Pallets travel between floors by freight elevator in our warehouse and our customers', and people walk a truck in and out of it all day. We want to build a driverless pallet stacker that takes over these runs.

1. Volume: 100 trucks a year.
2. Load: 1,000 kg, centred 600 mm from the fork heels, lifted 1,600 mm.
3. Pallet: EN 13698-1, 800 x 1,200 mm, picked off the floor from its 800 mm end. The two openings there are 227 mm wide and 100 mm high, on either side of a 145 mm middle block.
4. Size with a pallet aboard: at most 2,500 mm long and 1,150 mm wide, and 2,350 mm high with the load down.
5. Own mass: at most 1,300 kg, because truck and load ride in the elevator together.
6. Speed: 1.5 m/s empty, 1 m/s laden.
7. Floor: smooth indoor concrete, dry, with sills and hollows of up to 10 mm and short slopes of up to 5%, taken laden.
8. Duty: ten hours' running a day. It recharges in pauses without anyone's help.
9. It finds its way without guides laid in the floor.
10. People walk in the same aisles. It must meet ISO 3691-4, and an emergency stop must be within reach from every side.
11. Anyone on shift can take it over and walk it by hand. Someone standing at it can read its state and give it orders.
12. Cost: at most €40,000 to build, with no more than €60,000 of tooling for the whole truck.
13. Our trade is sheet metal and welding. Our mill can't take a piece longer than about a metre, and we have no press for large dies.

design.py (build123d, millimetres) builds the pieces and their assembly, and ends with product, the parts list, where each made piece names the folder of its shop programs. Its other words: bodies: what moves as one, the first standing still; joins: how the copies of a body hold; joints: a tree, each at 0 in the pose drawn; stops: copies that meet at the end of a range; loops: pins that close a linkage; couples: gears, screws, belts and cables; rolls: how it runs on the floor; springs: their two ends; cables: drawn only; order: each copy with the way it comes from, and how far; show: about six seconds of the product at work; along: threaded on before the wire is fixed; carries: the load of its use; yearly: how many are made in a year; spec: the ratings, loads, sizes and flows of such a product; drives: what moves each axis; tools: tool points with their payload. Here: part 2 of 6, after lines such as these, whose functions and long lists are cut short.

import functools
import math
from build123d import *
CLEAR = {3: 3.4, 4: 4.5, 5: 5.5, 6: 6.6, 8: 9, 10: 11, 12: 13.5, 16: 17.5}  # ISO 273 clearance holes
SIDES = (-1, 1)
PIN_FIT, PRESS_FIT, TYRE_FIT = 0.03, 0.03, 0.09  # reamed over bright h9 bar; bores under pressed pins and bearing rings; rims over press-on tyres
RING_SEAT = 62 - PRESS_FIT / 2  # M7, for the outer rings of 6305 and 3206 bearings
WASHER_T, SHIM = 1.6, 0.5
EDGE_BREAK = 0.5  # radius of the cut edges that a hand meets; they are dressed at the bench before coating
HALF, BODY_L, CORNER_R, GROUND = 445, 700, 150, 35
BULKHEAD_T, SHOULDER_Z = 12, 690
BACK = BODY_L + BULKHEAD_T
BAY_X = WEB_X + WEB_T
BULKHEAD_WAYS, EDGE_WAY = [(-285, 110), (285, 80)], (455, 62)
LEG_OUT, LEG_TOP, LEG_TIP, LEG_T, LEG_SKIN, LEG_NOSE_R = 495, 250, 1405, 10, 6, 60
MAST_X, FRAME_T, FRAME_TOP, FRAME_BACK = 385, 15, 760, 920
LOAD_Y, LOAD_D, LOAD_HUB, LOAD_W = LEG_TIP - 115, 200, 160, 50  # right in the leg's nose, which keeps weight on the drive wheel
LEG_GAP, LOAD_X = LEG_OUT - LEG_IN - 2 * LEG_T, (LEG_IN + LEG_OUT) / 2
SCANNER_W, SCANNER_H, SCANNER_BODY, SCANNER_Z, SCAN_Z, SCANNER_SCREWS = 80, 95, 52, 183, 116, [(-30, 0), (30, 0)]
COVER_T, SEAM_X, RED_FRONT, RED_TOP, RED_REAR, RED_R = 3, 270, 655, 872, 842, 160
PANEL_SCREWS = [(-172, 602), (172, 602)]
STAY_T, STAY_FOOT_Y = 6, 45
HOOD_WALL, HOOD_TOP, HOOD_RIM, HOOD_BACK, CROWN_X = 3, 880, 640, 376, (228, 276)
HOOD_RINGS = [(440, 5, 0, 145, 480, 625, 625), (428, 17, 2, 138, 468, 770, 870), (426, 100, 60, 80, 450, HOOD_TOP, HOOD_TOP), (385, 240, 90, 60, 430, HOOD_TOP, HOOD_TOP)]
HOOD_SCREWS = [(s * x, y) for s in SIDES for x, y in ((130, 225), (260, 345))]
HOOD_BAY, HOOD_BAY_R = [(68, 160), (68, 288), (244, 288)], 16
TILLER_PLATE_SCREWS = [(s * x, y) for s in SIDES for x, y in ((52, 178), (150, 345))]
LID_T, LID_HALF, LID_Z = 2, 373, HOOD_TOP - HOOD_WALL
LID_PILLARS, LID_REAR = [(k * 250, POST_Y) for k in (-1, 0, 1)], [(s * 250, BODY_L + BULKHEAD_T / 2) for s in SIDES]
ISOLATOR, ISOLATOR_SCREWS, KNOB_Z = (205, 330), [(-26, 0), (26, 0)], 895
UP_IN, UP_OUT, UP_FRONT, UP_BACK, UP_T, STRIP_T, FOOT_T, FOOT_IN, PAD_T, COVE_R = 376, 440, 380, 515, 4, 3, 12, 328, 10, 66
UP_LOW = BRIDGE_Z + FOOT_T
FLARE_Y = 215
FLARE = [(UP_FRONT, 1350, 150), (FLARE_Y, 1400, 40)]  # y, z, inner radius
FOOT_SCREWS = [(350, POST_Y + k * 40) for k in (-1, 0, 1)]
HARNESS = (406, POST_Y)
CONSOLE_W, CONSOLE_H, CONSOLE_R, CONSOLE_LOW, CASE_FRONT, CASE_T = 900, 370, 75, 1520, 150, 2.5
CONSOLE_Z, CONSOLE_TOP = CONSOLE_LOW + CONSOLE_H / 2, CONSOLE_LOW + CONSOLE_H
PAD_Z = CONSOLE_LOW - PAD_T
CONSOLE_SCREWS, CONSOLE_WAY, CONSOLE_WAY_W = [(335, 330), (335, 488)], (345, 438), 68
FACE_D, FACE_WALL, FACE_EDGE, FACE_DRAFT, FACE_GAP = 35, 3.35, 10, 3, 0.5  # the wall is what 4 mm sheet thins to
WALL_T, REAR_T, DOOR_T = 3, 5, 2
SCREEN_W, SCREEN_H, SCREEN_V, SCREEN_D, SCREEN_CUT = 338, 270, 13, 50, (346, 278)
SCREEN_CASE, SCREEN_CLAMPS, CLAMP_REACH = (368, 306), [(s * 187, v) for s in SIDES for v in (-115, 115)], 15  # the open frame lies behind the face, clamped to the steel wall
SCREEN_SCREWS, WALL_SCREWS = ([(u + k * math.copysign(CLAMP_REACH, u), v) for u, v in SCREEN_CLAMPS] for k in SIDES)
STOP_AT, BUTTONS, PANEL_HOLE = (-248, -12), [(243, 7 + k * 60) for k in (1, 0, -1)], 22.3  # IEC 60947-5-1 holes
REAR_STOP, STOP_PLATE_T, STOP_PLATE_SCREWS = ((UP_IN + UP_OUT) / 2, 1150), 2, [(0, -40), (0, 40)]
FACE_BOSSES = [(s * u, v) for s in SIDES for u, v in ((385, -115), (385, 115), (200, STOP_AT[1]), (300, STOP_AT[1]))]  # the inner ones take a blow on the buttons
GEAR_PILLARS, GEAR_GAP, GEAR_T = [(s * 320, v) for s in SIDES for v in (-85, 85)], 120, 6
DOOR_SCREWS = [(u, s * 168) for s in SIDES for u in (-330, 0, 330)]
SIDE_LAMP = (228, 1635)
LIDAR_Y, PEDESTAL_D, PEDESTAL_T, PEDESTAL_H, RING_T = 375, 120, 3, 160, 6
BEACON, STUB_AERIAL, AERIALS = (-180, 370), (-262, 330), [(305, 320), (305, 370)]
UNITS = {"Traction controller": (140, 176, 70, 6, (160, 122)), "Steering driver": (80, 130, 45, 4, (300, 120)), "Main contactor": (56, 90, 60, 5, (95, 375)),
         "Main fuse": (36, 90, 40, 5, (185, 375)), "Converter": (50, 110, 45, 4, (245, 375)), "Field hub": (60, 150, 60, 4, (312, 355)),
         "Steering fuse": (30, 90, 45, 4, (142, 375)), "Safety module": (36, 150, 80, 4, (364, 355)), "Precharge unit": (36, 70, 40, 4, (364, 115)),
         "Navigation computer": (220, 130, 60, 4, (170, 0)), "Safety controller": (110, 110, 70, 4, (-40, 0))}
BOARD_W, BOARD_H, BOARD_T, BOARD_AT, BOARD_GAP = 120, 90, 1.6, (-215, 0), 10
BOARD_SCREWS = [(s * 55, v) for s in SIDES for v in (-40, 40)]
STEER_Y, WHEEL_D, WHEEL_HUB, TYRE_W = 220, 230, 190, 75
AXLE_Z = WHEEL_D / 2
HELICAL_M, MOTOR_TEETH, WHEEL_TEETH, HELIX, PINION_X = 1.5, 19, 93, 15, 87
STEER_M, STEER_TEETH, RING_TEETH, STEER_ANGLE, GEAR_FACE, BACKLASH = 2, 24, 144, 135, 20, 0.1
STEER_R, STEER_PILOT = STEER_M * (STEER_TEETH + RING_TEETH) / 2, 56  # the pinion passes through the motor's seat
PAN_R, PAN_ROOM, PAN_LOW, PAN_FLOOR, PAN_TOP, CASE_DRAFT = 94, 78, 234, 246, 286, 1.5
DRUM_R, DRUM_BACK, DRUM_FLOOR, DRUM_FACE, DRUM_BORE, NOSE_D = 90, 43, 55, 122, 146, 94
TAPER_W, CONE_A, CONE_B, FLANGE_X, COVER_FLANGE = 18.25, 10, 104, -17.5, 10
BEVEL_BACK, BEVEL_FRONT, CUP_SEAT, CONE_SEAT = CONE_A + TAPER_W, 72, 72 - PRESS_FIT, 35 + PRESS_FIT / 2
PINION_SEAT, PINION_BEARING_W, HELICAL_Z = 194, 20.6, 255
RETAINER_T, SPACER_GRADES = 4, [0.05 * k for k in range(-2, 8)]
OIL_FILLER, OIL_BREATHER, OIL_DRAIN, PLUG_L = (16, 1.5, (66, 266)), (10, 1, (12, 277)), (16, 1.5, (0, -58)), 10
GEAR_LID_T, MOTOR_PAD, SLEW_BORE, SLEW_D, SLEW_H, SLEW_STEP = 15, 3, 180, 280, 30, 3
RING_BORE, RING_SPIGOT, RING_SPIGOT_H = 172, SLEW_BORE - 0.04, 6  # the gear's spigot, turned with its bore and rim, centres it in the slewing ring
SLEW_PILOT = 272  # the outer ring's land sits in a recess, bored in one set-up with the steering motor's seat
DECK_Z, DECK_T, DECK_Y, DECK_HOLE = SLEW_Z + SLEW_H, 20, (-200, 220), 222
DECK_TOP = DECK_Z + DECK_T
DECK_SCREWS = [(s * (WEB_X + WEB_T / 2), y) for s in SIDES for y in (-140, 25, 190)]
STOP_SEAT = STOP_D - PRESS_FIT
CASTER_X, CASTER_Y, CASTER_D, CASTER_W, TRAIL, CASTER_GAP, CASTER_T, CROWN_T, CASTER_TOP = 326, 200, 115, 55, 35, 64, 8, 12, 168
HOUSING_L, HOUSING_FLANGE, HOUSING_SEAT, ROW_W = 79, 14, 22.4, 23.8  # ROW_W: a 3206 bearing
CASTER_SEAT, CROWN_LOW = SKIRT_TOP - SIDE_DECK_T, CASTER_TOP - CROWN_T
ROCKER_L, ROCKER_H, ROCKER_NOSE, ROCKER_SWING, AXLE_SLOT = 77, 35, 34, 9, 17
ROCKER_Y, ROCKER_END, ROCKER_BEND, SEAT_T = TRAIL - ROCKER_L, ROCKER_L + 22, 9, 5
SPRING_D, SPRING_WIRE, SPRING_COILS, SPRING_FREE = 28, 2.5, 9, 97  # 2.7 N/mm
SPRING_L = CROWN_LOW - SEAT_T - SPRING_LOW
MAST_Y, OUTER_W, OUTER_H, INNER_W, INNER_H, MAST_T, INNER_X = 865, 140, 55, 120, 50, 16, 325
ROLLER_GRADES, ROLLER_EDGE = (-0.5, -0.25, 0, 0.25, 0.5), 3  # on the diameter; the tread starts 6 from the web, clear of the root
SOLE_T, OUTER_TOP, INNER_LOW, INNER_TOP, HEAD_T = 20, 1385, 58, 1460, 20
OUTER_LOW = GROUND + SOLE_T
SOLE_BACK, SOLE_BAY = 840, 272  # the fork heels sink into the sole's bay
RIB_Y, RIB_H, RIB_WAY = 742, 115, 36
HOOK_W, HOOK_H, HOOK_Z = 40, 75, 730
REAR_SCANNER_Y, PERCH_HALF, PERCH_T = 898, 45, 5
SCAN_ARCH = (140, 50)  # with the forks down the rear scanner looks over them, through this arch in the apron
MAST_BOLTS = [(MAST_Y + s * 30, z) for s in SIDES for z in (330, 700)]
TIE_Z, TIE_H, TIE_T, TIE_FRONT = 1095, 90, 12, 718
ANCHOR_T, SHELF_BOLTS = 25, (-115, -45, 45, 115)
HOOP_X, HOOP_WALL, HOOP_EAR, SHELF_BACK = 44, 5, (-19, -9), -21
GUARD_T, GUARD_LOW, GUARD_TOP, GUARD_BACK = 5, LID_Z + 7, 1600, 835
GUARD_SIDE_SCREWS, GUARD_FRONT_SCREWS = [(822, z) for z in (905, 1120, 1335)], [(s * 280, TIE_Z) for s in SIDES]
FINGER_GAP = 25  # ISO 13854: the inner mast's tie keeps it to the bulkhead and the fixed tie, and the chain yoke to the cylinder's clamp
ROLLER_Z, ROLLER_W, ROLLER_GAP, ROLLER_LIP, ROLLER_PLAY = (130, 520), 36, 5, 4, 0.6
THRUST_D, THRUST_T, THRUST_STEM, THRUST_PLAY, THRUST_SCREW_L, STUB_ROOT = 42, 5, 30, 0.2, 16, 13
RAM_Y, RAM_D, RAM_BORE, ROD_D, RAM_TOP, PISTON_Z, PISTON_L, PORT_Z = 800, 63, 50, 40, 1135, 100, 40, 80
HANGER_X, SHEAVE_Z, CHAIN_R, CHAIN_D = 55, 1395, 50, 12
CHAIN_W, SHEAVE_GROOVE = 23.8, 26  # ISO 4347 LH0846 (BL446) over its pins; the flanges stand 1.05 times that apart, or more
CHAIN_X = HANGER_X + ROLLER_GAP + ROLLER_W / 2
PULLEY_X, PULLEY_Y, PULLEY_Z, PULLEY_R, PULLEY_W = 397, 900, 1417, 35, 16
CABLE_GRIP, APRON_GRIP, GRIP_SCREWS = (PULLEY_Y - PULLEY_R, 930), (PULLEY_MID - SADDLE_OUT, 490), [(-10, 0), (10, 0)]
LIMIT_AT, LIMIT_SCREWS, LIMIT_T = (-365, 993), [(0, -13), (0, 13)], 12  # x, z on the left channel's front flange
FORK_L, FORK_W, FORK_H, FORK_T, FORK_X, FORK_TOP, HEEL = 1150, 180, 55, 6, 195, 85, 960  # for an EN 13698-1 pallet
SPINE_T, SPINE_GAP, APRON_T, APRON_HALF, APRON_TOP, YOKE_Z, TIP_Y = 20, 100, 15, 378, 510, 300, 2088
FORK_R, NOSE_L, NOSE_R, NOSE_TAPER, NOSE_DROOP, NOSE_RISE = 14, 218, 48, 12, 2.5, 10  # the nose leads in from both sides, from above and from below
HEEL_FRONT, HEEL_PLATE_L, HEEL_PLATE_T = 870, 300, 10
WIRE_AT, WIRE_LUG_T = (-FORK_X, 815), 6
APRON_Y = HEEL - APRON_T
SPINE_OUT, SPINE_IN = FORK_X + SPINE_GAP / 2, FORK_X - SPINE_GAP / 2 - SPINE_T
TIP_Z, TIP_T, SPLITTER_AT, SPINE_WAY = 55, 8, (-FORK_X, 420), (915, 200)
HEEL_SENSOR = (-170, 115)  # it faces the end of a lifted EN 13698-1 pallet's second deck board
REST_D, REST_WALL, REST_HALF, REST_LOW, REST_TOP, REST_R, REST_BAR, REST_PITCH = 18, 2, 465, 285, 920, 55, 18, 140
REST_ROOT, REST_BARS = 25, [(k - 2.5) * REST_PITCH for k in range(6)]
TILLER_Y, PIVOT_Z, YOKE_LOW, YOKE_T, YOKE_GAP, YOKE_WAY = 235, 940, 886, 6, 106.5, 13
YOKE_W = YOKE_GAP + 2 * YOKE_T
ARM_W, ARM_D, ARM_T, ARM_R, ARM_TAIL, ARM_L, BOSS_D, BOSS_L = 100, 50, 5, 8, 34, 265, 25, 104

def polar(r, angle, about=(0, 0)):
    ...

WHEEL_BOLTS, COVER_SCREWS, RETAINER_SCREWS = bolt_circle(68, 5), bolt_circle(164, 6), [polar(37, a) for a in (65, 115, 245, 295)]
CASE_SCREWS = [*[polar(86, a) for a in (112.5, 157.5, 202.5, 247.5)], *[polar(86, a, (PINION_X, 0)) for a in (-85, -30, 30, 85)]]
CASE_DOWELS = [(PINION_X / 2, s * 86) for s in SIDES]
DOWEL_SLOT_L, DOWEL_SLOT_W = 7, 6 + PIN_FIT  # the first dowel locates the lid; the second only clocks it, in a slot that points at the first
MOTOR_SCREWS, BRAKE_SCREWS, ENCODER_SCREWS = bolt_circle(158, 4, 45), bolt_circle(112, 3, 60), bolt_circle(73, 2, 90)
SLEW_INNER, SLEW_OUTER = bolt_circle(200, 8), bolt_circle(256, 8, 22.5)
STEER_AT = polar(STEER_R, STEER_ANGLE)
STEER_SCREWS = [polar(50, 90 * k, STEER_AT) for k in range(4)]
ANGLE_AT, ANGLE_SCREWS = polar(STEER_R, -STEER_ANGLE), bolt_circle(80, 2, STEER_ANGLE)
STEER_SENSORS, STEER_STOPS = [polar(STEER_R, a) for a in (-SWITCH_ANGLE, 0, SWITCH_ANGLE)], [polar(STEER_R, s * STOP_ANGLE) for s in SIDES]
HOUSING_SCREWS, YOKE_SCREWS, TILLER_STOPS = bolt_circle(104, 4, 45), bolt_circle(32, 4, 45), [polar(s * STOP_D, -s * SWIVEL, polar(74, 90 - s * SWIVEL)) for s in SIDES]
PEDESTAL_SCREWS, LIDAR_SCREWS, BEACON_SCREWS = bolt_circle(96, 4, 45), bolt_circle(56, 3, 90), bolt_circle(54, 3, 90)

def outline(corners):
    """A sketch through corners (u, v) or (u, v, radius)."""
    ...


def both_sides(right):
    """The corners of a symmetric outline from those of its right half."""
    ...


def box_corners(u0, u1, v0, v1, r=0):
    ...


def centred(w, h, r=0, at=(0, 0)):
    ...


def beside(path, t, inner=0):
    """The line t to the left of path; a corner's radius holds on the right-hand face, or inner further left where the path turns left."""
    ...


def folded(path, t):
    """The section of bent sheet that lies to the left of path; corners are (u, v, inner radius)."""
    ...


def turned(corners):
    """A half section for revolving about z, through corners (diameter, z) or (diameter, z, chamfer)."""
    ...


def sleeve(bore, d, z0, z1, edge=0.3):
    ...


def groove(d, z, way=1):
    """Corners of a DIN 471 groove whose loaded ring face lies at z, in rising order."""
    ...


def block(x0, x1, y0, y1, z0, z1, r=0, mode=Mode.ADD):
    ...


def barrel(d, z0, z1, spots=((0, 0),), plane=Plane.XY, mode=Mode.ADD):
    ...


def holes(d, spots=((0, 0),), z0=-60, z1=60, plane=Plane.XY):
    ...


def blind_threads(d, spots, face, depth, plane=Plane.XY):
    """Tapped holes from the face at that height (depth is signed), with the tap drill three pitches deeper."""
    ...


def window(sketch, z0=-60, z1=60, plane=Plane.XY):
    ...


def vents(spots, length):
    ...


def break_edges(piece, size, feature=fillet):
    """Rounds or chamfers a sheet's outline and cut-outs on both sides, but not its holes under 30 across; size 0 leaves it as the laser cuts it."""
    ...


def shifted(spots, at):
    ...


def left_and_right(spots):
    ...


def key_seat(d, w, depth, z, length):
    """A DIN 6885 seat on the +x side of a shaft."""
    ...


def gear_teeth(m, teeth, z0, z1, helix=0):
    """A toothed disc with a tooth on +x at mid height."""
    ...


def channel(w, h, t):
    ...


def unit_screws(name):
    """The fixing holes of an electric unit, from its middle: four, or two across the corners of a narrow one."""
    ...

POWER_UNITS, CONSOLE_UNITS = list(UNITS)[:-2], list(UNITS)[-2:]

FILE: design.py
def make_panel_stay():
    rise = PANEL_SCREWS[0][1] - DECK_TOP
    with BuildPart() as stay:
        extrude(Plane.YZ * folded([(COVER_T, HOOD_RIM - 2 - DECK_TOP), (COVER_T, 0, 8), (STAY_FOOT_Y + 15, 0)], STAY_T), 18, both=True)
        holes(6, [(0, rise)], plane=Plane.XZ)
        holes(CLEAR[8], [(0, STAY_FOOT_Y)])
    return stay.part


def hood_ring(half, front, crown, r, back, z_front, z_side):
    """Points round one ring: over the crown, down its flank, round the corner and along the side."""
    side = [Vector(CROWN_X[0] * f, front - crown, z_front) for f in (0, 0.3, 0.6, 0.8, 0.93)]
    side += [Vector(CROWN_X[0] + (CROWN_X[1] - CROWN_X[0]) * k / 5, front - crown * (1 + math.cos(math.pi * k / 5)) / 2, z_front) for k in range(6)]
    side += [Vector(half - r + r * math.sin(a), front + r - r * math.cos(a), z_front + (z_side - z_front) * math.sin(a) ** 2) for a in (math.pi * k / 16 for k in range(1, 9))]
    side += [Vector(half, front + r + (back - front - r) * f, z_side) for f in (0.15, 0.35, 0.65, 1)]
    return [Vector(-p.X, p.Y, p.Z) for p in side[:0:-1]] + side


@functools.cache
def hood_body(wall):
    """The hood as a solid, or with wall the room inside it."""
    rings, run, sections = [hood_ring(*row) for row in HOOD_RINGS], [0], []
    for a, b in zip(rings[2], rings[2][1:]):
        run.append(run[-1] + (b - a).length)
    for t in (k / 14 for k in range(15)):
        row = [a * (1 - t) ** 3 + b * 3 * t * (1 - t) ** 2 + c * 3 * t * t * (1 - t) + d * t ** 3 for a, b, c, d in zip(*rings)]
        rise = [(b - a) * (1 - t) ** 2 + (c - b) * 2 * t * (1 - t) + (d - c) * t * t if t else Vector(0, 0, 1) for a, b, c, d in zip(*rings)]
        edge = Edge.make_spline(row, parameters=run)
        if wall:
            row = [p - edge.tangent_at(p).cross(up).normalized() * wall for p, up in zip(row, rise)]
            edge = Edge.make_spline(row, parameters=run)
        sections.append(Wire([edge.trim(0, 0.5), edge.trim(0.5, 1), Edge.make_line(row[-1], row[0])]))
    return Solid.make_loft(sections)


def hood_bay(gap, back):
    corners = [(x - gap, y + gap, HOOD_BAY_R + turn * gap) for (x, y), turn in zip(HOOD_BAY, (-1, 1, -1))]
    return outline(both_sides([*corners, (corners[-1][0], back)]))


def make_hood():
    with BuildPart() as hood:
        add(hood_body(0))
        plan = outline(box_corners(-HALF, HALF, 0, HOOD_BACK)) - hood_bay(0, HOOD_BACK + 10)
        extrude(Plane.XY.offset(HOOD_RIM) * plan, HOOD_TOP, mode=Mode.INTERSECT)
        add(hood_body(HOOD_WALL), mode=Mode.SUBTRACT)
        holes(CLEAR[6], HOOD_SCREWS, HOOD_TOP - 10, HOOD_TOP + 10)
    return hood.part


def make_tiller_plate():
    with BuildPart() as plate:
        extrude(hood_bay(1, HOOD_BACK), LID_T)
        holes(50, [(0, TILLER_Y)])
        holes(22, [ISOLATOR])
        holes(CLEAR[6], TILLER_PLATE_SCREWS)
    return plate.part


def make_battery_lid(edge_break=EDGE_BREAK):
    front, drop, flat = HOOD_BACK + 2, LID_Z - SHOULDER_Z, LID_HALF - LID_T - 2.5
    with BuildPart() as lid:
        extrude(Plane.XZ.offset(2 - BODY_L) * folded([(LID_HALF, -drop), (LID_HALF, LID_T, 2), (-LID_HALF, LID_T, 2), (-LID_HALF, -drop)], LID_T), BODY_L - UP_BACK - 5)
        block(-flat, flat, front, BACK, 0, LID_T, 4)
        holes(CLEAR[6], [*LID_PILLARS, *LID_REAR])
        vents([(k * 20, 620) for k in range(-6, 7)], 80)
        break_edges(lid, edge_break)
    return lid.part


# ---------------------------------------------------------------- uprights and console

def saddle(x):
    """The height of the console's rounded underside at x."""
    return CONSOLE_LOW + CONSOLE_R - math.sqrt(CONSOLE_R ** 2 - (x - CONSOLE_W / 2 + CONSOLE_R) ** 2)


def flare_line(top):
    """The front face of an upright, from the top down."""
    return [(FLARE_Y, top), *FLARE[::-1], (UP_FRONT, UP_LOW)]


def cheek_outline(top):
    return outline([*beside(flare_line(top), STRIP_T, STRIP_T), (UP_BACK - STRIP_T, UP_LOW), (UP_BACK - STRIP_T, top)])


def make_outer_cheek(edge_break=EDGE_BREAK):
    with BuildPart() as plate:
        extrude(cheek_outline(saddle(UP_OUT - UP_T) - 1), UP_T)
        break_edges(plate, edge_break)
    return plate.part


def make_inner_cheek():
    with BuildPart() as plate:
        extrude(cheek_outline(PAD_Z), UP_T)
        window(centred(70, 100, 10, (CONSOLE_WAY[1], PAD_Z)))  # harness way behind the cove
    return plate.part


def portal_outline():
    """An upright seen from the front: its cove, and the saddle that the console lies in."""
    x, low = UP_IN - COVE_R - 10, PAD_Z - 2
    with BuildSketch(mode=Mode.PRIVATE) as sketch:
        add(outline([(UP_IN - 2, UP_LOW), (UP_OUT, UP_LOW), (UP_OUT, saddle(UP_OUT - UP_T) - 1), (x, saddle(UP_OUT - UP_T) - 1), (x, low), (UP_IN - 2, low, COVE_R)]))
        add(centred(CONSOLE_W + 1, CONSOLE_H + 1, CONSOLE_R + 0.5, (0, CONSOLE_Z)), mode=Mode.SUBTRACT)
    return sketch.sketch


@functools.cache
def make_right_flare(edge_break=EDGE_BREAK):
    with BuildPart() as strip:
        extrude(Plane.YZ * folded(flare_line(CONSOLE_Z), STRIP_T), HALF)
        extrude(Plane.XZ * portal_outline(), UP_BACK, dir=(0, 1, 0), mode=Mode.INTERSECT)
        break_edges(strip, edge_break)
    return strip.part


def make_left_flare(edge_break=EDGE_BREAK):
    with BuildPart() as strip:
        mirror(make_right_flare(edge_break), Plane.YZ)
    return strip.part


def make_upright_back(edge_break=EDGE_BREAK):
    with BuildPart() as plate:
        extrude(portal_outline(), STRIP_T, dir=(0, 0, 1))
        window(centred(38, 54, 5, REAR_STOP))
        holes(4, shifted(STOP_PLATE_SCREWS, REAR_STOP))
        break_edges(plate, edge_break)
    return plate.part


def make_stop_plate():
    """Carries a wired stop button into the upright, and is its yellow ground."""
    with BuildPart() as plate:
        extrude(centred(58, 96, 8), STOP_PLATE_T)
        holes(PANEL_HOLE)
        holes(CLEAR[4], STOP_PLATE_SCREWS)
    return plate.part


def make_cove():
    with BuildPart() as strip:
        extrude(folded([(UP_IN, PAD_Z - COVE_R - 10), (UP_IN, PAD_Z, COVE_R), (UP_IN - COVE_R - 10, PAD_Z)], 2), UP_BACK - FLARE_Y - 2 * STRIP_T)
    return strip.part


def make_upright_pad():
    with BuildPart() as plate:
        extrude(outline(box_corners(UP_IN - COVE_R - 10, UP_OUT - UP_T, FLARE_Y + STRIP_T, UP_BACK - STRIP_T)), PAD_T)
        holes(8, CONSOLE_SCREWS)
        window(centred(86, CONSOLE_WAY_W, 12, (CONSOLE_WAY[0] + 27, CONSOLE_WAY[1])))
    return plate.part


def make_upright_foot():
    with BuildPart() as plate:
        extrude(outline(box_corners(FOOT_IN, UP_OUT, UP_FRONT, UP_BACK)), FOOT_T)
        holes(CLEAR[10], FOOT_SCREWS)
        window(centred(30, 70, 14, HARNESS))
    return plate.part


def make_console_case(edge_break=EDGE_BREAK):
    """One band, rolled round and welded along the middle of its underside."""
    x, v, r = CONSOLE_W / 2, CONSOLE_H / 2, CONSOLE_R - CASE_T
    with BuildPart() as case:
        extrude(Plane.XZ.offset(-UP_BACK) * folded([(0.2, -v), (x, -v, r), (x, v, r), (-x, v, r), (-x, -v, r), (-0.2, -v)], CASE_T), UP_BACK - CASE_FRONT)
        holes(CLEAR[8], left_and_right(CONSOLE_SCREWS), -v, 0)
        for s in SIDES:
            window(centred(36, CONSOLE_WAY_W, 12, (s * (CONSOLE_WAY[0] + 2), CONSOLE_WAY[1])), -v, 0)
        holes(CLEAR[6], shifted(PEDESTAL_SCREWS, (0, LIDAR_Y)), 0, v)
        holes(CLEAR[4], shifted(BEACON_SCREWS, BEACON), 0, v)
        holes(26, [(0, LIDAR_Y), BEACON], 0, v)
        holes(12.3, [STUB_AERIAL, *AERIALS], 0, v)
        holes(PANEL_HOLE, [(SIDE_LAMP[0], SIDE_LAMP[1] - CONSOLE_Z)], -x, x, Plane.YZ)
        break_edges(case, edge_break)
    return case.part


def case_inside(play=0):
    return centred(CONSOLE_W - 2 * (CASE_T + play), CONSOLE_H - 2 * (CASE_T + play), CONSOLE_R - CASE_T - play)


def make_console_wall():
    with BuildPart() as plate:
        extrude(case_inside(0.1), WALL_T)
        window(centred(SCREEN_CASE[0] + 4, SCREEN_CASE[1] + 4, 5, (0, SCREEN_V)))
        holes(4, shifted(WALL_SCREWS, (0, SCREEN_V)))
        for spot in left_and_right([BUTTONS[1]]):
            window(centred(50, 180, 15, spot))
        holes(CLEAR[4], FACE_BOSSES)
        holes(CLEAR[6], GEAR_PILLARS)
    return plate.part


def make_console_frame():
    with BuildPart() as plate:
        extrude(case_inside(0.1), REAR_T)
        window(case_inside(28))
        holes(5, DOOR_SCREWS)
    return plate.part


def make_console_door(edge_break=EDGE_BREAK):
    with BuildPart() as door:
        extrude(case_inside(1), DOOR_T)
        holes(CLEAR[5], DOOR_SCREWS)
        vents(left_and_right([(150 + 18 * k, v) for k in range(8) for v in (-95, 95)]), 60)
        break_edges(door, edge_break)
    return door.part


def face_body(wall, past):
    """The console's face as a solid, or with wall the room inside it."""
    lean = math.tan(math.radians(FACE_DRAFT))
    with BuildPart(mode=Mode.PRIVATE) as body:
        loft([Plane.XY.offset(z) * centred(CONSOLE_W - 2 * (wall + z * lean), CONSOLE_H - 2 * (wall + z * lean), CONSOLE_R - wall - z * lean) for z in (-past, FACE_D - wall)], ruled=True)
        fillet(body.edges().group_by(Axis.Z)[-1], FACE_EDGE - wall)
    return body.part


def make_console_face():
    with BuildPart() as face:
        add(face_body(0, -FACE_GAP))
        add(face_body(FACE_WALL, 5), mode=Mode.SUBTRACT)
        window(centred(*SCREEN_CUT, 4, (0, SCREEN_V)))
        holes(PANEL_HOLE, [STOP_AT, *BUTTONS])
    return face.part


def make_face_boss():
    with BuildPart() as boss:
        revolve(turned([(3.3, 0), (25, 0, 0.5), (25, FACE_D - FACE_WALL, 0.5), (3.3, FACE_D - FACE_WALL)]), Axis.Z)
    return boss.part


def make_screen_clamp():
    with BuildPart() as clamp:
        extrude(centred(2 * CLAMP_REACH + 18, 24, 4), WALL_T)
        holes(CLEAR[4], left_and_right([(CLAMP_REACH, 0)]))
    return clamp.part


def make_gear_plate():
    with BuildPart() as plate:
        extrude(centred(670, 200, 8), GEAR_T)
        holes(CLEAR[6], GEAR_PILLARS)
        holes(3, shifted(BOARD_SCREWS, BOARD_AT))
        for name in CONSOLE_UNITS:
            holes(UNITS[name][3], shifted([(-u, v) for u, v in unit_screws(name)], UNITS[name][4]))
    return plate.part


def make_relay_board():
    with BuildPart() as board:
        extrude(centred(BOARD_W, BOARD_H), BOARD_T)
        holes(3.2, BOARD_SCREWS)
    return board.part


def make_pedestal_tube():
    with BuildPart() as tube:
        barrel(PEDESTAL_D, 0, PEDESTAL_H - 2 * RING_T)
        holes(PEDESTAL_D - 2 * PEDESTAL_T, z1=PEDESTAL_H)
    return tube.part


def make_pedestal_foot():
    with BuildPart() as ring:
        barrel(PEDESTAL_D, 0, RING_T)
        holes(76)
        holes(6, PEDESTAL_SCREWS)
    return ring.part


def make_pedestal_cap():
    with BuildPart() as ring:
        barrel(PEDESTAL_D, 0, RING_T)
        holes(26)
        holes(CLEAR[5], LIDAR_SCREWS)
    return ring.part


# ---------------------------------------------------------------- drive unit

AXLE = Plane((0, 0, AXLE_Z), (0, 1, 0), (1, 0, 0))


def pan_outline(r):
    with BuildSketch(mode=Mode.PRIVATE) as sketch:
        with Locations((PINION_X / 2, 0)):
            SlotCenterToCenter(PINION_X, 2 * r)
    return sketch.sketch


def case_body(stock=0):
    """The gear case from outside, drafted from its parting at y = 0; stock is added on the three faces that are milled."""
    fall = 100 * math.tan(math.radians(CASE_DRAFT))
    peak = fall * bool(stock)
    with BuildPart(mode=Mode.PRIVATE) as pan:
        extrude(Plane.XY.offset(PAN_LOW) * pan_outline(PAN_R), 80)
        extrude(Plane.YZ * outline(both_sides([(0, PAN_LOW), (100, PAN_LOW + fall), (100, PAN_TOP + stock), (0, PAN_TOP + stock + peak)])), 200, both=True, mode=Mode.INTERSECT)
    rounds = []
    for d, back, ridge in ((NOSE_D, -stock, peak), (2 * DRUM_R, DRUM_BACK + fall, fall)):
        with BuildPart(mode=Mode.PRIVATE) as drum:
            barrel(d, -20, 150, plane=AXLE)
            extrude(Plane.XY.rotated((0, 0, -90)) * outline(both_sides([(0, back - ridge), (100, back), (100, DRUM_FACE + stock), (0, DRUM_FACE + stock + peak)])), PAN_LOW, mode=Mode.INTERSECT)
        rounds.append(drum.part)
    with BuildPart(mode=Mode.PRIVATE) as body:
        with BuildSketch(Plane.XY.offset(AXLE_Z + 50)):
            with Locations((PINION_X, 0)):
                Ellipse(34, 48)
        extrude(amount=PAN_FLOOR - AXLE_Z - 50)
        add([pan.part, *rounds])
    return body.part


def make_gear_case():
    with BuildPart() as case:
        add(case_body())
        window(pan_outline(PAN_ROOM), PAN_FLOOR, PAN_TOP)
        revolve(AXLE * turned([(0, 0), (62, 0), (62, CONE_A - SHIM), (CUP_SEAT, CONE_A - SHIM), (CUP_SEAT, DRUM_FLOOR), (DRUM_BORE, DRUM_FLOOR), (DRUM_BORE, DRUM_FACE - 1), (DRUM_BORE + 2, DRUM_FACE), (0, DRUM_FACE)]), Axis(AXLE.origin, AXLE.z_dir), mode=Mode.SUBTRACT)
        revolve(Pos(PINION_X, 0) * turned([(0, AXLE_Z + 60), (44, AXLE_Z + 60), (44, PINION_SEAT), (52, PINION_SEAT), (52, PAN_FLOOR - 0.5), (53, PAN_FLOOR), (0, PAN_FLOOR)]), Axis((PINION_X, 0, 0), (0, 0, 1)), mode=Mode.SUBTRACT)
        blind_threads(8, CASE_SCREWS, PAN_TOP, -18)
        holes(6, CASE_DOWELS, PAN_TOP - 12, PAN_TOP)
        holes(5.8, CASE_DOWELS, PAN_TOP - 14, PAN_TOP)
        blind_threads(5, shifted(RETAINER_SCREWS, (PINION_X, 0)), PAN_FLOOR, -11)
        blind_threads(6, COVER_SCREWS, DRUM_FACE, -13, AXLE)
        for d, _, spot in (OIL_FILLER, OIL_BREATHER):
            holes(d, [spot], PAN_ROOM, PAN_R, Plane.XZ)
    return case.part


def gear_lid_outline():
    big = SLEW_BORE / 2 + 22
    turn = math.degrees(math.acos((big - PAN_R) / PINION_X))
    with BuildSketch(mode=Mode.PRIVATE) as sketch:
        with BuildLine():
            ThreePointArc(polar(big, turn), polar(big, 180), polar(big, -turn))
            ThreePointArc(*[polar(PAN_R, a, (PINION_X, 0)) for a in (-turn, 0, turn)])
            for s in SIDES:
                Line(polar(big, s * turn), polar(PAN_R, s * turn, (PINION_X, 0)))
        make_face()
    return sketch.sketch


def dowel_slot():
    with BuildSketch(mode=Mode.PRIVATE) as slot:
        with Locations(CASE_DOWELS[1]):
            SlotOverall(DOWEL_SLOT_L, DOWEL_SLOT_W, rotation=90)
    return slot.sketch


def make_gear_lid():
    with BuildPart() as lid:
        extrude(gear_lid_outline(), GEAR_LID_T, dir=(0, 0, 1))
        revolve(turned([(0, 0), (RING_BORE - 0.06, 0), (RING_BORE - 0.06, GEAR_LID_T + MOTOR_PAD, 0.5), (0, GEAR_LID_T + MOTOR_PAD)]), Axis.Z)  # pilot of the ring gear
        holes(70)
        chamfer(lid.edges().filter_by(GeomType.CIRCLE).group_by(Axis.Z)[-1].sort_by(SortBy.RADIUS)[0], 0.5)
        blind_threads(6, MOTOR_SCREWS, GEAR_LID_T + MOTOR_PAD, -10)
        holes(CLEAR[8], CASE_SCREWS)
        holes(15, CASE_SCREWS, 6, 30)
        holes(6, CASE_DOWELS[:1])
        window(dowel_slot())
        holes(8, SLEW_INNER)
        holes(STOP_SEAT, [(STEER_R, 0)])
    return lid.part


def make_gear_cover():
    seat, flange = CONE_B + TAPER_W + SHIM, DRUM_FACE + COVER_FLANGE
    pilot = DRUM_BORE - 0.06
    with BuildPart() as cover:
        revolve(turned([(CUP_SEAT, CONE_B + 2, 1), (90, CONE_B + 2, 1), (90, 112), (pilot, 112, 1), (pilot, 115), (141.2, 115), (141.2, 119.15), (pilot, 119.15), (pilot, DRUM_FACE), (2 * DRUM_R, DRUM_FACE, 0.5),
                        (2 * DRUM_R, flange, 1), (90, flange), (90, 141, 2), (0, 141), (0, 135), (62, 135), (62, seat), (CUP_SEAT, seat)]), Axis.Z)
        holes(CLEAR[6], COVER_SCREWS, DRUM_FACE, flange)
        holes(OIL_DRAIN[0], [OIL_DRAIN[2]], 0, flange)
    return cover.part


WHEEL_KEY = (35, 10, 5, 50, 40)  # shaft, width, depth, middle, length


def make_wheel_shaft():
    nut = CONE_B + 17
    with BuildPart() as shaft:
        revolve(turned([(0, -33), (39.96, -33, 1), (39.96, FLANGE_X), (88, FLANGE_X, 0.5), (88, -3.5, 0.5), (45, -3.5), (45, CONE_A + TAPER_W - 17, 1), (CONE_SEAT, CONE_A + TAPER_W - 17), (CONE_SEAT, nut - 3.5, 0.5),
                        (27.7, nut - 3.5), (27.7, nut - 0.35), (30, nut - 0.35), (30, nut + 10, 1), (0, nut + 10)]), Axis.Z)
        holes(10, WHEEL_BOLTS, FLANGE_X, 0)
        key_seat(*WHEEL_KEY)
    return shaft.part


def make_drive_hub():
    half = TYRE_W / 2
    with BuildPart() as hub:
        revolve(turned([(40, -half, 0.5), (WHEEL_HUB + TYRE_FIT, -half, 1), (WHEEL_HUB + TYRE_FIT, half, 1), (WHEEL_HUB - 24, half, 1), (WHEEL_HUB - 24, FLANGE_X), (40, FLANGE_X, 1)]), Axis.Z)
        holes(CLEAR[10], WHEEL_BOLTS)
    return hub.part


def spacer(bore, d, length):
    with BuildPart() as ring:
        revolve(sleeve(bore, d, 0, length), Axis.Z)
    return ring.part


def make_wheel_spacer():
    return spacer(35.2, 44, CONE_B - BEVEL_FRONT)


def make_pinion_spacer(grade=0):
    return spacer(25.2, 31, PAN_FLOOR - PINION_SEAT - 2 * PINION_BEARING_W + grade)


def make_bearing_retainer():
    with BuildPart() as plate:
        barrel(92, 0, RETAINER_T)
        holes(45)
        holes(CLEAR[5], RETAINER_SCREWS)
    return plate.part


KEYWAYS = {14: (5, 9.3), 20: (6, 12.8), 22: (6, 13.8)}  # DIN 6885 hubs: width, depth from the axis


def keyed_bore(d, z0, z1):
    revolve(turned([(0, z0), (d + 1, z0), (d, z0 + 0.5), (d, z1 - 0.5), (d + 1, z1), (0, z1)]), Axis.Z, mode=Mode.SUBTRACT)
    block(0, KEYWAYS[d][1], -KEYWAYS[d][0] / 2, KEYWAYS[d][0] / 2, z0, z1, mode=Mode.SUBTRACT)


def make_motor_pinion():
    with BuildPart() as gear:
        add(gear_teeth(HELICAL_M, MOTOR_TEETH, -1, GEAR_FACE + 1, HELIX))
        keyed_bore(14, -1, GEAR_FACE + 1)
    return gear.part


def make_helical_wheel():
    with BuildPart() as gear:
        add(gear_teeth(HELICAL_M, WHEEL_TEETH, 0, GEAR_FACE, -HELIX))
        barrel(34, PAN_FLOOR - HELICAL_Z, 1)
        keyed_bore(22, PAN_FLOOR - HELICAL_Z, GEAR_FACE)
    return gear.part


def make_ring_gear():
    top = GEAR_FACE + RING_SPIGOT_H
    with BuildPart() as gear:
        add(gear_teeth(STEER_M, RING_TEETH, 0, GEAR_FACE))
        revolve(turned([(0, GEAR_FACE), (RING_SPIGOT, GEAR_FACE), (RING_SPIGOT, top, 0.5), (0, top)]), Axis.Z)
        revolve(turned([(0, 0), (RING_BORE + 1, 0), (RING_BORE, 0.5), (RING_BORE, top - 0.5), (RING_BORE + 1, top), (0, top)]), Axis.Z, mode=Mode.SUBTRACT)
        holes(CLEAR[8], SLEW_INNER)
    return gear.part


def make_steering_pinion():
    with BuildPart() as gear:
        add(gear_teeth(STEER_M, STEER_TEETH, 0, GEAR_FACE))
        keyed_bore(20, 0, GEAR_FACE)
    return gear.part


def make_drive_deck(recess=True):
    with BuildPart() as plate:
        extrude(outline(box_corners(-BAY_X - 8, BAY_X + 8, *DECK_Y, 10)), DECK_T)
        holes(DECK_HOLE)
        if recess:
            holes(SLEW_PILOT, z1=SLEW_STEP)
        holes(STEER_PILOT, [STEER_AT, ANGLE_AT])
        holes(CLEAR[10], DECK_SCREWS)
        holes(CLEAR[8], SLEW_OUTER)
        holes(6, [*STEER_SCREWS, *shifted(ANGLE_SCREWS, ANGLE_AT)])
        holes(12, STEER_SENSORS)
        holes(STOP_SEAT, STEER_STOPS)
        holes(8, [(x, STAY_FOOT_Y - STEER_Y) for x, _ in PANEL_SCREWS])
    return plate.part


# ---------------------------------------------------------------- load wheels and casters

def make_load_hub():
    half, rim, seat = LOAD_W / 2, LOAD_HUB + TYRE_FIT, RING_SEAT
    with BuildPart() as hub:
        revolve(turned([(seat, -half, 1), (rim, -half, 1), (rim, half, 1), (seat, half, 1), (seat, half - 17), (54, half - 17), (54, 17 - half), (seat, 17 - half)]), Axis.Z)
    return hub.part


def make_hub_spacer():
    return spacer(25.2, 34, LOAD_W - 34)


def make_axle_washer():
    return spacer(25.2, 34, (LEG_GAP - LOAD_W) / 2 - 0.5)


def grooved_pin(d, span):
    """Bright bar with a circlip groove at each end of the span."""
    half = span / 2 + 0.2
    with BuildPart() as pin:
        revolve(turned([(0, -half - 4.5), (d, -half - 4.5, 1), *groove(d, -half, -1), *groove(d, half), (d, half + 4.5, 1), (0, half + 4.5)]), Axis.Z)
    return pin.part


def make_load_axle():
    """Flush on the pallet's side; its shoulder and circlip hold it in the outer cheek."""
    half, step = LEG_OUT - LOAD_X, LEG_GAP / 2
    with BuildPart() as axle:
        revolve(turned([(0, -half), (24.98, -half, 1), (24.98, step, 0.5), (20, step), *groove(20, half + 0.3), (20, half + 5, 1), (0, half + 5)]), Axis.Z)
    return axle.part


def make_caster_rocker():
    """As wide as the tiller's yoke, whose pin, boss and bushes it shares."""
    x = YOKE_W / 2
    with BuildPart() as rocker:
        extrude(folded([(-x, ROCKER_END), (-x, -ROCKER_NOSE, ROCKER_BEND), (x, -ROCKER_NOSE, ROCKER_BEND), (x, ROCKER_END)], YOKE_T), ROCKER_H / 2, both=True)
        holes(16 + PIN_FIT, [(0, 0), (ROCKER_L, 0)], -x, x, Plane.YZ)
    return rocker.part


def make_caster_crown():
    with BuildPart() as plate:
        extrude(outline(both_sides([(48, -42, 8), (78, TRAIL - 20, 20), (78, TRAIL + 30, 20)])), CROWN_T)
        holes(30.3)
    return plate.part


def make_caster_cheek():
    """About the rocker's pivot. The ends of the slot stop the axle."""
    top = CROWN_LOW - CASTER_D / 2
    swing = ROCKER_SWING - math.degrees((AXLE_SLOT - 16) / 2 / ROCKER_L)
    with BuildPart() as plate:
        extrude(outline([(8, top), (-21, 20, 30), (-21, -21, 16), (ROCKER_END, -31, 16), (ROCKER_END, top)]), CASTER_T)
        holes(BOSS_D)
        with BuildSketch():
            with BuildLine(mode=Mode.PRIVATE):
                arc = CenterArc((0, 0), ROCKER_L, -swing, 2 * swing)
            SlotArc(arc, AXLE_SLOT)
        extrude(amount=CASTER_T, mode=Mode.SUBTRACT)
    return plate.part


def make_kingpin():
    seat = CASTER_SEAT - HOUSING_SEAT - CASTER_TOP
    with BuildPart() as pin:
        revolve(turned([(0, 3 - CROWN_T), (30, 3 - CROWN_T, 1), (30, 0), (39, 0), (39, seat - 2 * ROW_W, 0.5), (30, seat - 2 * ROW_W), *groove(30, seat), (30, seat + 5, 1), (0, seat + 5)]), Axis.Z)
    return pin.part


def make_spring_seat():
    peg = SPRING_D - 2 * SPRING_WIRE - 0.6
    with BuildPart() as seat:
        revolve(turned([(0, 0), (SPRING_D, 0, 0.5), (SPRING_D, SEAT_T), (peg, SEAT_T), (peg - 4, SEAT_T + 10, 1), (0, SEAT_T + 10)]), Axis.Z)
    return seat.part


def make_caster_spring():
    return washer(SPRING_D - 2 * SPRING_WIRE, SPRING_D, SPRING_L)

def make_swivel_housing():
    clip = -HOUSING_SEAT - 2 * ROW_W
    with BuildPart() as housing:
        revolve(turned([(RING_SEAT, -HOUSING_L, 1), (84, -HOUSING_L, 1), (84, -HOUSING_FLANGE), (128, -HOUSING_FLANGE, 0.5), (128, 0, 0.5), (54, 0, 1), (54, -HOUSING_SEAT), (RING_SEAT, -HOUSING_SEAT),
                        (RING_SEAT, clip), (65, clip), (65, clip - 2.15), (RING_SEAT, clip - 2.15)]), Axis.Z)
        holes(CLEAR[8], HOUSING_SCREWS, -HOUSING_FLANGE, 0)
        blind_threads(3, ENCODER_SCREWS, -HOUSING_L, 8)
    return housing.part


# ---------------------------------------------------------------- mast

def make_outer_channel():
    with BuildPart() as rail:
        extrude(channel(OUTER_W, OUTER_H, MAST_T), OUTER_TOP - OUTER_LOW)
        fillet(rail.edges().group_by(Axis.Z)[-1], EDGE_BREAK)
        holes(12, shifted(MAST_BOLTS, (-MAST_Y, -OUTER_LOW)), plane=Plane.XZ)
        holes(6, left_and_right(shifted(GUARD_SIDE_SCREWS, (-MAST_Y, -OUTER_LOW))), plane=Plane.XZ)
        holes(5, shifted(GRIP_SCREWS, (0, CABLE_GRIP[1] - OUTER_LOW)), plane=Plane.XZ)
        holes(5, shifted(LIMIT_SCREWS, (MAST_X + LIMIT_AT[0], LIMIT_AT[1] - OUTER_LOW)), 0, OUTER_W, Plane.YZ)
    return rail.part


def make_inner_channel():
    with BuildPart() as rail:
        extrude(channel(INNER_W, INNER_H, MAST_T), INNER_TOP - INNER_LOW)
        holes(25, [(0, z - INNER_LOW) for z in ROLLER_Z], plane=Plane.XZ)
    return rail.part


def make_mast_sole(edge_break=EDGE_BREAK):
    with BuildPart() as plate:
        extrude(outline(both_sides([(MAST_X - 12, BACK), (MAST_X, BACK + 12), (MAST_X, MAST_Y + OUTER_W / 2), (SOLE_BAY, MAST_Y + OUTER_W / 2, 5), (SOLE_BAY, SOLE_BACK, 12)])), SOLE_T)
        holes(30.3, [(0, RAM_Y)])
        holes(5, shifted(left_and_right([(40, 0)]), WIRE_AT))
        break_edges(plate, edge_break)
    return plate.part


def make_sole_rib():
    """With the sole, the beam that carries the cylinder's 24 kN out to the channels, at 50 MPa."""
    with BuildPart() as rib:
        extrude(outline(both_sides([(MAST_X, 0), (MAST_X, RIB_H, 5)])), SOLE_T)
        holes(RIB_WAY, shifted(BULKHEAD_WAYS[:1], (0, -OUTER_LOW)))
        window(centred(RIB_WAY, RIB_WAY + 2 * (PORT_Z - OUTER_LOW), 16, (BULKHEAD_WAYS[1][0], 0)))
    return rib.part


def make_sole_gusset():
    """Joins the rib's end to the channel, in line with its web."""
    with BuildPart() as plate:
        extrude(outline(box_corners(RIB_Y + SOLE_T, MAST_Y - OUTER_W / 2, 0, RIB_H - 10)), SOLE_T)
    return plate.part


def make_mast_lug():
    with BuildPart() as lug:
        extrude(outline(both_sides([(HOOK_W / 2 - 3, 0), (HOOK_W / 2, 3), (HOOK_W / 2, HOOK_H, 10)])), SOLE_T)
    return lug.part


def make_scanner_perch():
    """Welded to the sole's edge; the scanner hangs under its roof."""
    with BuildPart() as perch:
        extrude(Plane.YZ * folded([(REAR_SCANNER_Y + SCANNER_W / 2 - 4, SCANNER_Z + PERCH_T), (SOLE_BACK, SCANNER_Z + PERCH_T, 6), (SOLE_BACK, GROUND + PERCH_T)], PERCH_T), PERCH_HALF, both=True)
        holes(CLEAR[5], shifted(SCANNER_SCREWS, (0, REAR_SCANNER_Y)), SCANNER_Z, SCANNER_Z + PERCH_T)
    return perch.part


def make_mast_tie():
    x, y = MAST_X - 10, MAST_Y - OUTER_W / 2
    with BuildPart() as tie:
        extrude(folded([(-x, y), (-x, TIE_FRONT, 20), (x, TIE_FRONT, 20), (x, y)], TIE_T), TIE_H / 2, both=True)
        holes(CLEAR[10], [(x, 0) for x in SHELF_BOLTS], -y, 0, Plane.XZ)
        holes(6, shifted(GUARD_FRONT_SCREWS, (0, -TIE_Z)), -y, 0, Plane.XZ)
    return tie.part


def make_mast_guard():
    """Above the outer mast its wings step back from the rising head."""
    x, front, step = MAST_X + GUARD_T, TIE_FRONT - GUARD_T, OUTER_TOP - FINGER_GAP
    with BuildPart() as guard:
        extrude(Plane.XY.offset(GUARD_LOW) * folded([(-x, GUARD_BACK), (-x, front, 20), (x, front, 20), (x, GUARD_BACK)], GUARD_T), GUARD_TOP - GUARD_LOW)
        window(outline([(GUARD_BACK, step), (GUARD_BACK, GUARD_TOP), (RAM_Y - 30, GUARD_TOP), (RAM_Y, step + 35, 30)]), -x, x, Plane.YZ)
        holes(8, GUARD_SIDE_SCREWS, -x, x, Plane.YZ)
        holes(8, GUARD_FRONT_SCREWS, -TIE_FRONT, 0, Plane.XZ)
        holes(22, [(u, TIE_Z) for u in SHELF_BOLTS], -TIE_FRONT, 0, Plane.XZ)
    return guard.part


def make_anchor_shelf():
    front = TIE_FRONT + TIE_T - RAM_Y
    with BuildPart() as plate:
        extrude(outline(both_sides([(135, front), (135, SHELF_BACK, 10)])), ANCHOR_T)
        holes(RAM_D)
        holes(CLEAR[16], left_and_right([(CHAIN_X, -CHAIN_R)]))
        blind_threads(10, [(x, ANCHOR_T / 2) for x in SHELF_BOLTS], -front, -22, Plane.XZ)
        blind_threads(8, left_and_right([(HOOP_X, ANCHOR_T / 2)]), -SHELF_BACK, 15, Plane.XZ)
    return plate.part


def make_ram_hoop():
    """A U that slides in round the cylinder from the fork side."""
    r, slot, (front, back) = RAM_D / 2 + HOOP_WALL, RAM_D / 2 + 0.5, HOOP_EAR
    with BuildPart() as hoop:
        extrude(outline(both_sides([(slot, 1), (slot, front), (56, front, 2), (56, back, 2), (r, back), (r, r, r - 2)])), ANCHOR_T)
        holes(RAM_D)
        holes(CLEAR[8], left_and_right([(HOOP_X, ANCHOR_T / 2)]), plane=Plane.XZ)
    return hoop.part


def make_inner_tie(edge_break=EDGE_BREAK):
    y = MAST_Y - INNER_W / 2 - RAM_Y
    with BuildPart() as plate:
        extrude(outline(both_sides([(150, BACK + FINGER_GAP - RAM_Y, 40), (INNER_X - 3, -30, 10), (INNER_X - 3, y), (38, y), (38, -38, 30)])), ANCHOR_T)
        break_edges(plate, edge_break)
    return plate.part


def make_mast_head(edge_break=EDGE_BREAK):
    rear = MAST_Y + INNER_W / 2 + 8
    with BuildPart() as plate:
        extrude(outline([(-90, RAM_Y - 45, 20), (90, RAM_Y - 45, 20), (INNER_X + 8, RAM_Y - 3, 8), (INNER_X + 8, rear, 8), (-PULLEY_X - 25, rear, 8), (-PULLEY_X - 25, PULLEY_Y - 45, 8), (-INNER_X - 8, RAM_Y - 3, 8)]), HEAD_T)
        holes(CLEAR[12], [(0, RAM_Y)])
        break_edges(plate, edge_break)
    return plate.part


def make_sheave_hanger():
    with BuildPart() as plate:
        extrude(outline(both_sides([(35, -35, 30), (35, INNER_TOP - SHEAVE_Z)])), SPINE_T)
        holes(25)
    return plate.part


def make_pulley_hanger():
    with BuildPart() as plate:
        extrude(outline(both_sides([(25, -20, 15), (25, INNER_TOP - PULLEY_Z)])), 10)
        holes(8)
    return plate.part


def make_cable_pulley():
    root, rim = 2 * PULLEY_R - 6, 2 * PULLEY_R + 8
    with BuildPart() as pulley:
        revolve(turned([(10.2, 0.2), (rim, 0.2, 0.5), (rim, 4.5), (root, 4.5), (root, 11.5), (rim, 11.5), (rim, PULLEY_W - 0.2, 0.5), (10.2, PULLEY_W - 0.2)]), Axis.Z)
    return pulley.part


def make_roller_stub(tapped=True):
    seat, bore = ROLLER_GAP + ROLLER_LIP, 10.3
    end = seat + ROW_W + 4
    with BuildPart() as stub:
        revolve(turned([(bore, -STUB_ROOT), (24.9, -STUB_ROOT, 1), (24.9, 0), (39, 0), (39, seat, 0.5), (30, seat), *groove(30, seat + ROW_W), (30, end, 0.5), (bore, end)]), Axis.Z)
        if tapped:
            holes(12, z0=-STUB_ROOT, z1=STUB_ROOT + 2)
    return stub.part


def make_thrust_pad():
    """Its face lies on z = 0."""
    end = -THRUST_T - THRUST_STEM
    with BuildPart() as pad:
        revolve(turned([(0, end), (10.2, end, 0.5), (10.2, -THRUST_T), (THRUST_D, -THRUST_T, 0.5), (THRUST_D, 0, 1), (0, 0)]), Axis.Z)
    return pad.part


def roller(rim):
    """A ring with the seat and DIN 472 groove of a 3206 bearing."""
    clip = ROLLER_LIP + ROW_W
    with BuildPart() as ring:
        revolve(turned([(54, 0, 0.5), *rim, (RING_SEAT, ROLLER_W, 1), (RING_SEAT, clip + 2.15), (65, clip + 2.15), (65, clip), (RING_SEAT, clip), (RING_SEAT, ROLLER_LIP), (54, ROLLER_LIP)]), Axis.Z)
    return ring.part


MAST_ROLLER_D, CARRIAGE_ROLLER_D = (w - 2 * MAST_T - ROLLER_PLAY for w in (OUTER_W, INNER_W))


def make_mast_roller():
    return roller([(MAST_ROLLER_D, 0, ROLLER_EDGE), (MAST_ROLLER_D, ROLLER_W, ROLLER_EDGE)])


def make_carriage_roller():
    return roller([(CARRIAGE_ROLLER_D, 0, ROLLER_EDGE), (CARRIAGE_ROLLER_D, ROLLER_W, ROLLER_EDGE)])


def make_chain_sheave():
    root, rim, near = 2 * CHAIN_R - CHAIN_D, 2 * CHAIN_R + 8, (ROLLER_W - SHEAVE_GROOVE) / 2
    far = near + SHEAVE_GROOVE
    return roller([(rim, 0, 1), (rim, near), (root, near), (root, far), (rim, far), (rim, ROLLER_W, 1)])


# ---------------------------------------------------------------- carriage and forks

def spine_outline(front, top):
    """An L of plate: the blade inside a fork, and the shank ahead of the apron."""
    low, high, tip = FORK_TOP - FORK_H, FORK_TOP - FORK_T, HEEL + FORK_L - NOSE_L - 10
    return outline([(front, INNER_LOW + 2, 10), (SOLE_BACK + 5, INNER_LOW + 2, 5), (SOLE_BACK + 15, low, 10), (tip - 200, low), (tip, high - 15), (tip, high), (APRON_Y, high, FORK_T), (APRON_Y, top, 10), (front, top, 20)])


def make_outer_spine(edge_break=EDGE_BREAK):
    with BuildPart() as plate:
        extrude(spine_outline(MAST_Y - 45, ROLLER_Z[1] + 45), SPINE_T)
        holes(25, [(MAST_Y, z) for z in ROLLER_Z])
        window(centred(28, 24, 8, (APRON_Y, SPLITTER_AT[1])))  # way for the sensor cable
        break_edges(plate, edge_break)
    return plate.part


def make_inner_spine(edge_break=EDGE_BREAK):
    with BuildPart() as plate:
        extrude(spine_outline(MAST_Y - 40, YOKE_Z + 45), SPINE_T)
        holes(24, [SPINE_WAY])
        break_edges(plate, edge_break)
    return plate.part


def make_apron(edge_break=EDGE_BREAK):
    low, high, ear = FORK_TOP, APRON_TOP, APRON_GRIP[0] - 22  # the ear holds the sensor cable
    with BuildPart() as plate:
        extrude(outline([(-APRON_HALF, low, 12), (APRON_HALF, low, 12), (APRON_HALF, high, 12), (ear, high, 8), (ear, high - 40, 8), (-APRON_HALF, high - 40, 8)]), APRON_T)
        for x in REST_BARS:
            window(centred(REST_BAR + 0.4, 2 * REST_ROOT, 0, (x, high)))
        holes(5, shifted(GRIP_SCREWS, APRON_GRIP))
        window(centred(200, 100, 25, (0, 410)))  # reach to the chain anchors
        window(centred(SCAN_ARCH[0], 2 * SCAN_ARCH[1], 10, (0, low)))
        holes(12, [HEEL_SENSOR])
        holes(4, shifted(left_and_right([(20, 0)]), SPLITTER_AT))
        break_edges(plate, edge_break)
    return plate.part


def make_chain_yoke():
    x, front, notch = SPINE_IN, RAM_Y + CHAIN_R - 26, RAM_D / 2 + HOOP_WALL + FINGER_GAP
    with BuildPart() as plate:
        extrude(outline(both_sides([(notch, RAM_Y + notch, 10), (notch, front, 6), (x, front), (x, APRON_Y)])), SPINE_T)
        holes(CLEAR[16], left_and_right([(CHAIN_X, RAM_Y + CHAIN_R)]))
    return plate.part


def make_fork(edge_break=EDGE_BREAK):
    """The channel runs in under the apron, up to the spines' heel radius; its tongue goes on between their shanks."""
    x, start = FORK_W / 2, FORK_T - APRON_T
    with BuildPart() as fork:
        extrude(Plane.XZ.offset(-start) * folded([(x, -FORK_H), (x, 0, FORK_R), (-x, 0, FORK_R), (-x, -FORK_H)], FORK_T), start + NOSE_L - FORK_L)
        block(-SPINE_GAP / 2, SPINE_GAP / 2, HEEL_FRONT - HEEL, start, -FORK_T, 0)
        break_edges(fork, edge_break)
    return fork.part


def make_heel_plate(edge_break=EDGE_BREAK):
    with BuildPart() as plate:
        extrude(outline(box_corners(-SPINE_GAP / 2, SPINE_GAP / 2, 0, HEEL_PLATE_L)), HEEL_PLATE_T)
        break_edges(plate, edge_break)
    return plate.part


def nose_line(start):
    """The outside of a fork's nose from above, from that far along it."""
    slope, x = math.tan(math.radians(NOSE_TAPER)), FORK_W / 2
    return [(x - start * slope, start), (0, x / slope, NOSE_R), (start * slope - x, start)]


def make_nose_top(edge_break=EDGE_BREAK):
    """Its rear corners, and the rim's, are cut back to the fork's bends and filled by the weld."""
    flat = FORK_W / 2 - FORK_R - FORK_T
    with BuildPart() as plate:
        extrude(outline([(flat, 0), *beside(nose_line(20), FORK_T - 1, FORK_T), (-flat, 0)]), FORK_T)
        break_edges(plate, edge_break)
    return plate.part


def make_nose_rim(edge_break=EDGE_BREAK):
    """A rolled strip that hangs under the nose's top, square to it."""
    droop, deep = math.tan(math.radians(NOSE_DROOP)), FORK_H - FORK_T
    with BuildLine(Plane.XY.offset(-FORK_H)) as plan:
        FilletPolyline(*[c[:2] for c in nose_line(-10)], radius=NOSE_R + FORK_T)
    start, rise = FORK_T * math.sin(math.radians(NOSE_TAPER)), NOSE_RISE / NOSE_L + droop
    edge = outline([(20, 0), (start + FORK_R * droop, -FORK_R), (start + deep * droop, -deep), (NOSE_L + 5, (NOSE_L + 5) * rise - deep), (NOSE_L + 5, 0)])
    skin = Shell.extrude(plan.wire(), (0, 0, 2 * FORK_H)) & Solid.extrude((Plane.YZ.offset(-FORK_W) * edge).face(), (2 * FORK_W, 0, 0))
    with BuildPart() as rim:
        for face in skin.faces():
            inward = face.normal_at().dot(face.center()) < 0
            add(Solid.thicken(face, FORK_T if inward else -FORK_T))
        holes(14, [(0, TIP_Z - FORK_TOP + FORK_T + NOSE_L * droop)], -NOSE_L - 5, 20 - NOSE_L, Plane.XZ)  # the tip sensor looks out here
        break_edges(rim, edge_break)
    return rim.part


def make_wire_lug():
    with BuildPart() as lug:
        extrude(outline(both_sides([(12, -7, 4), (SPINE_GAP / 2, 12), (SPINE_GAP / 2, 40)])), WIRE_LUG_T)
        holes(5)
    return lug.part


def make_tip_plate():
    drop = (TIP_Y - HEEL - FORK_L + NOSE_L) * math.tan(math.radians(NOSE_DROOP))
    with BuildPart() as plate:
        extrude(centred(50, 2 * (FORK_TOP - FORK_T - drop - TIP_Z)), TIP_T)
        holes(12)
    return plate.part
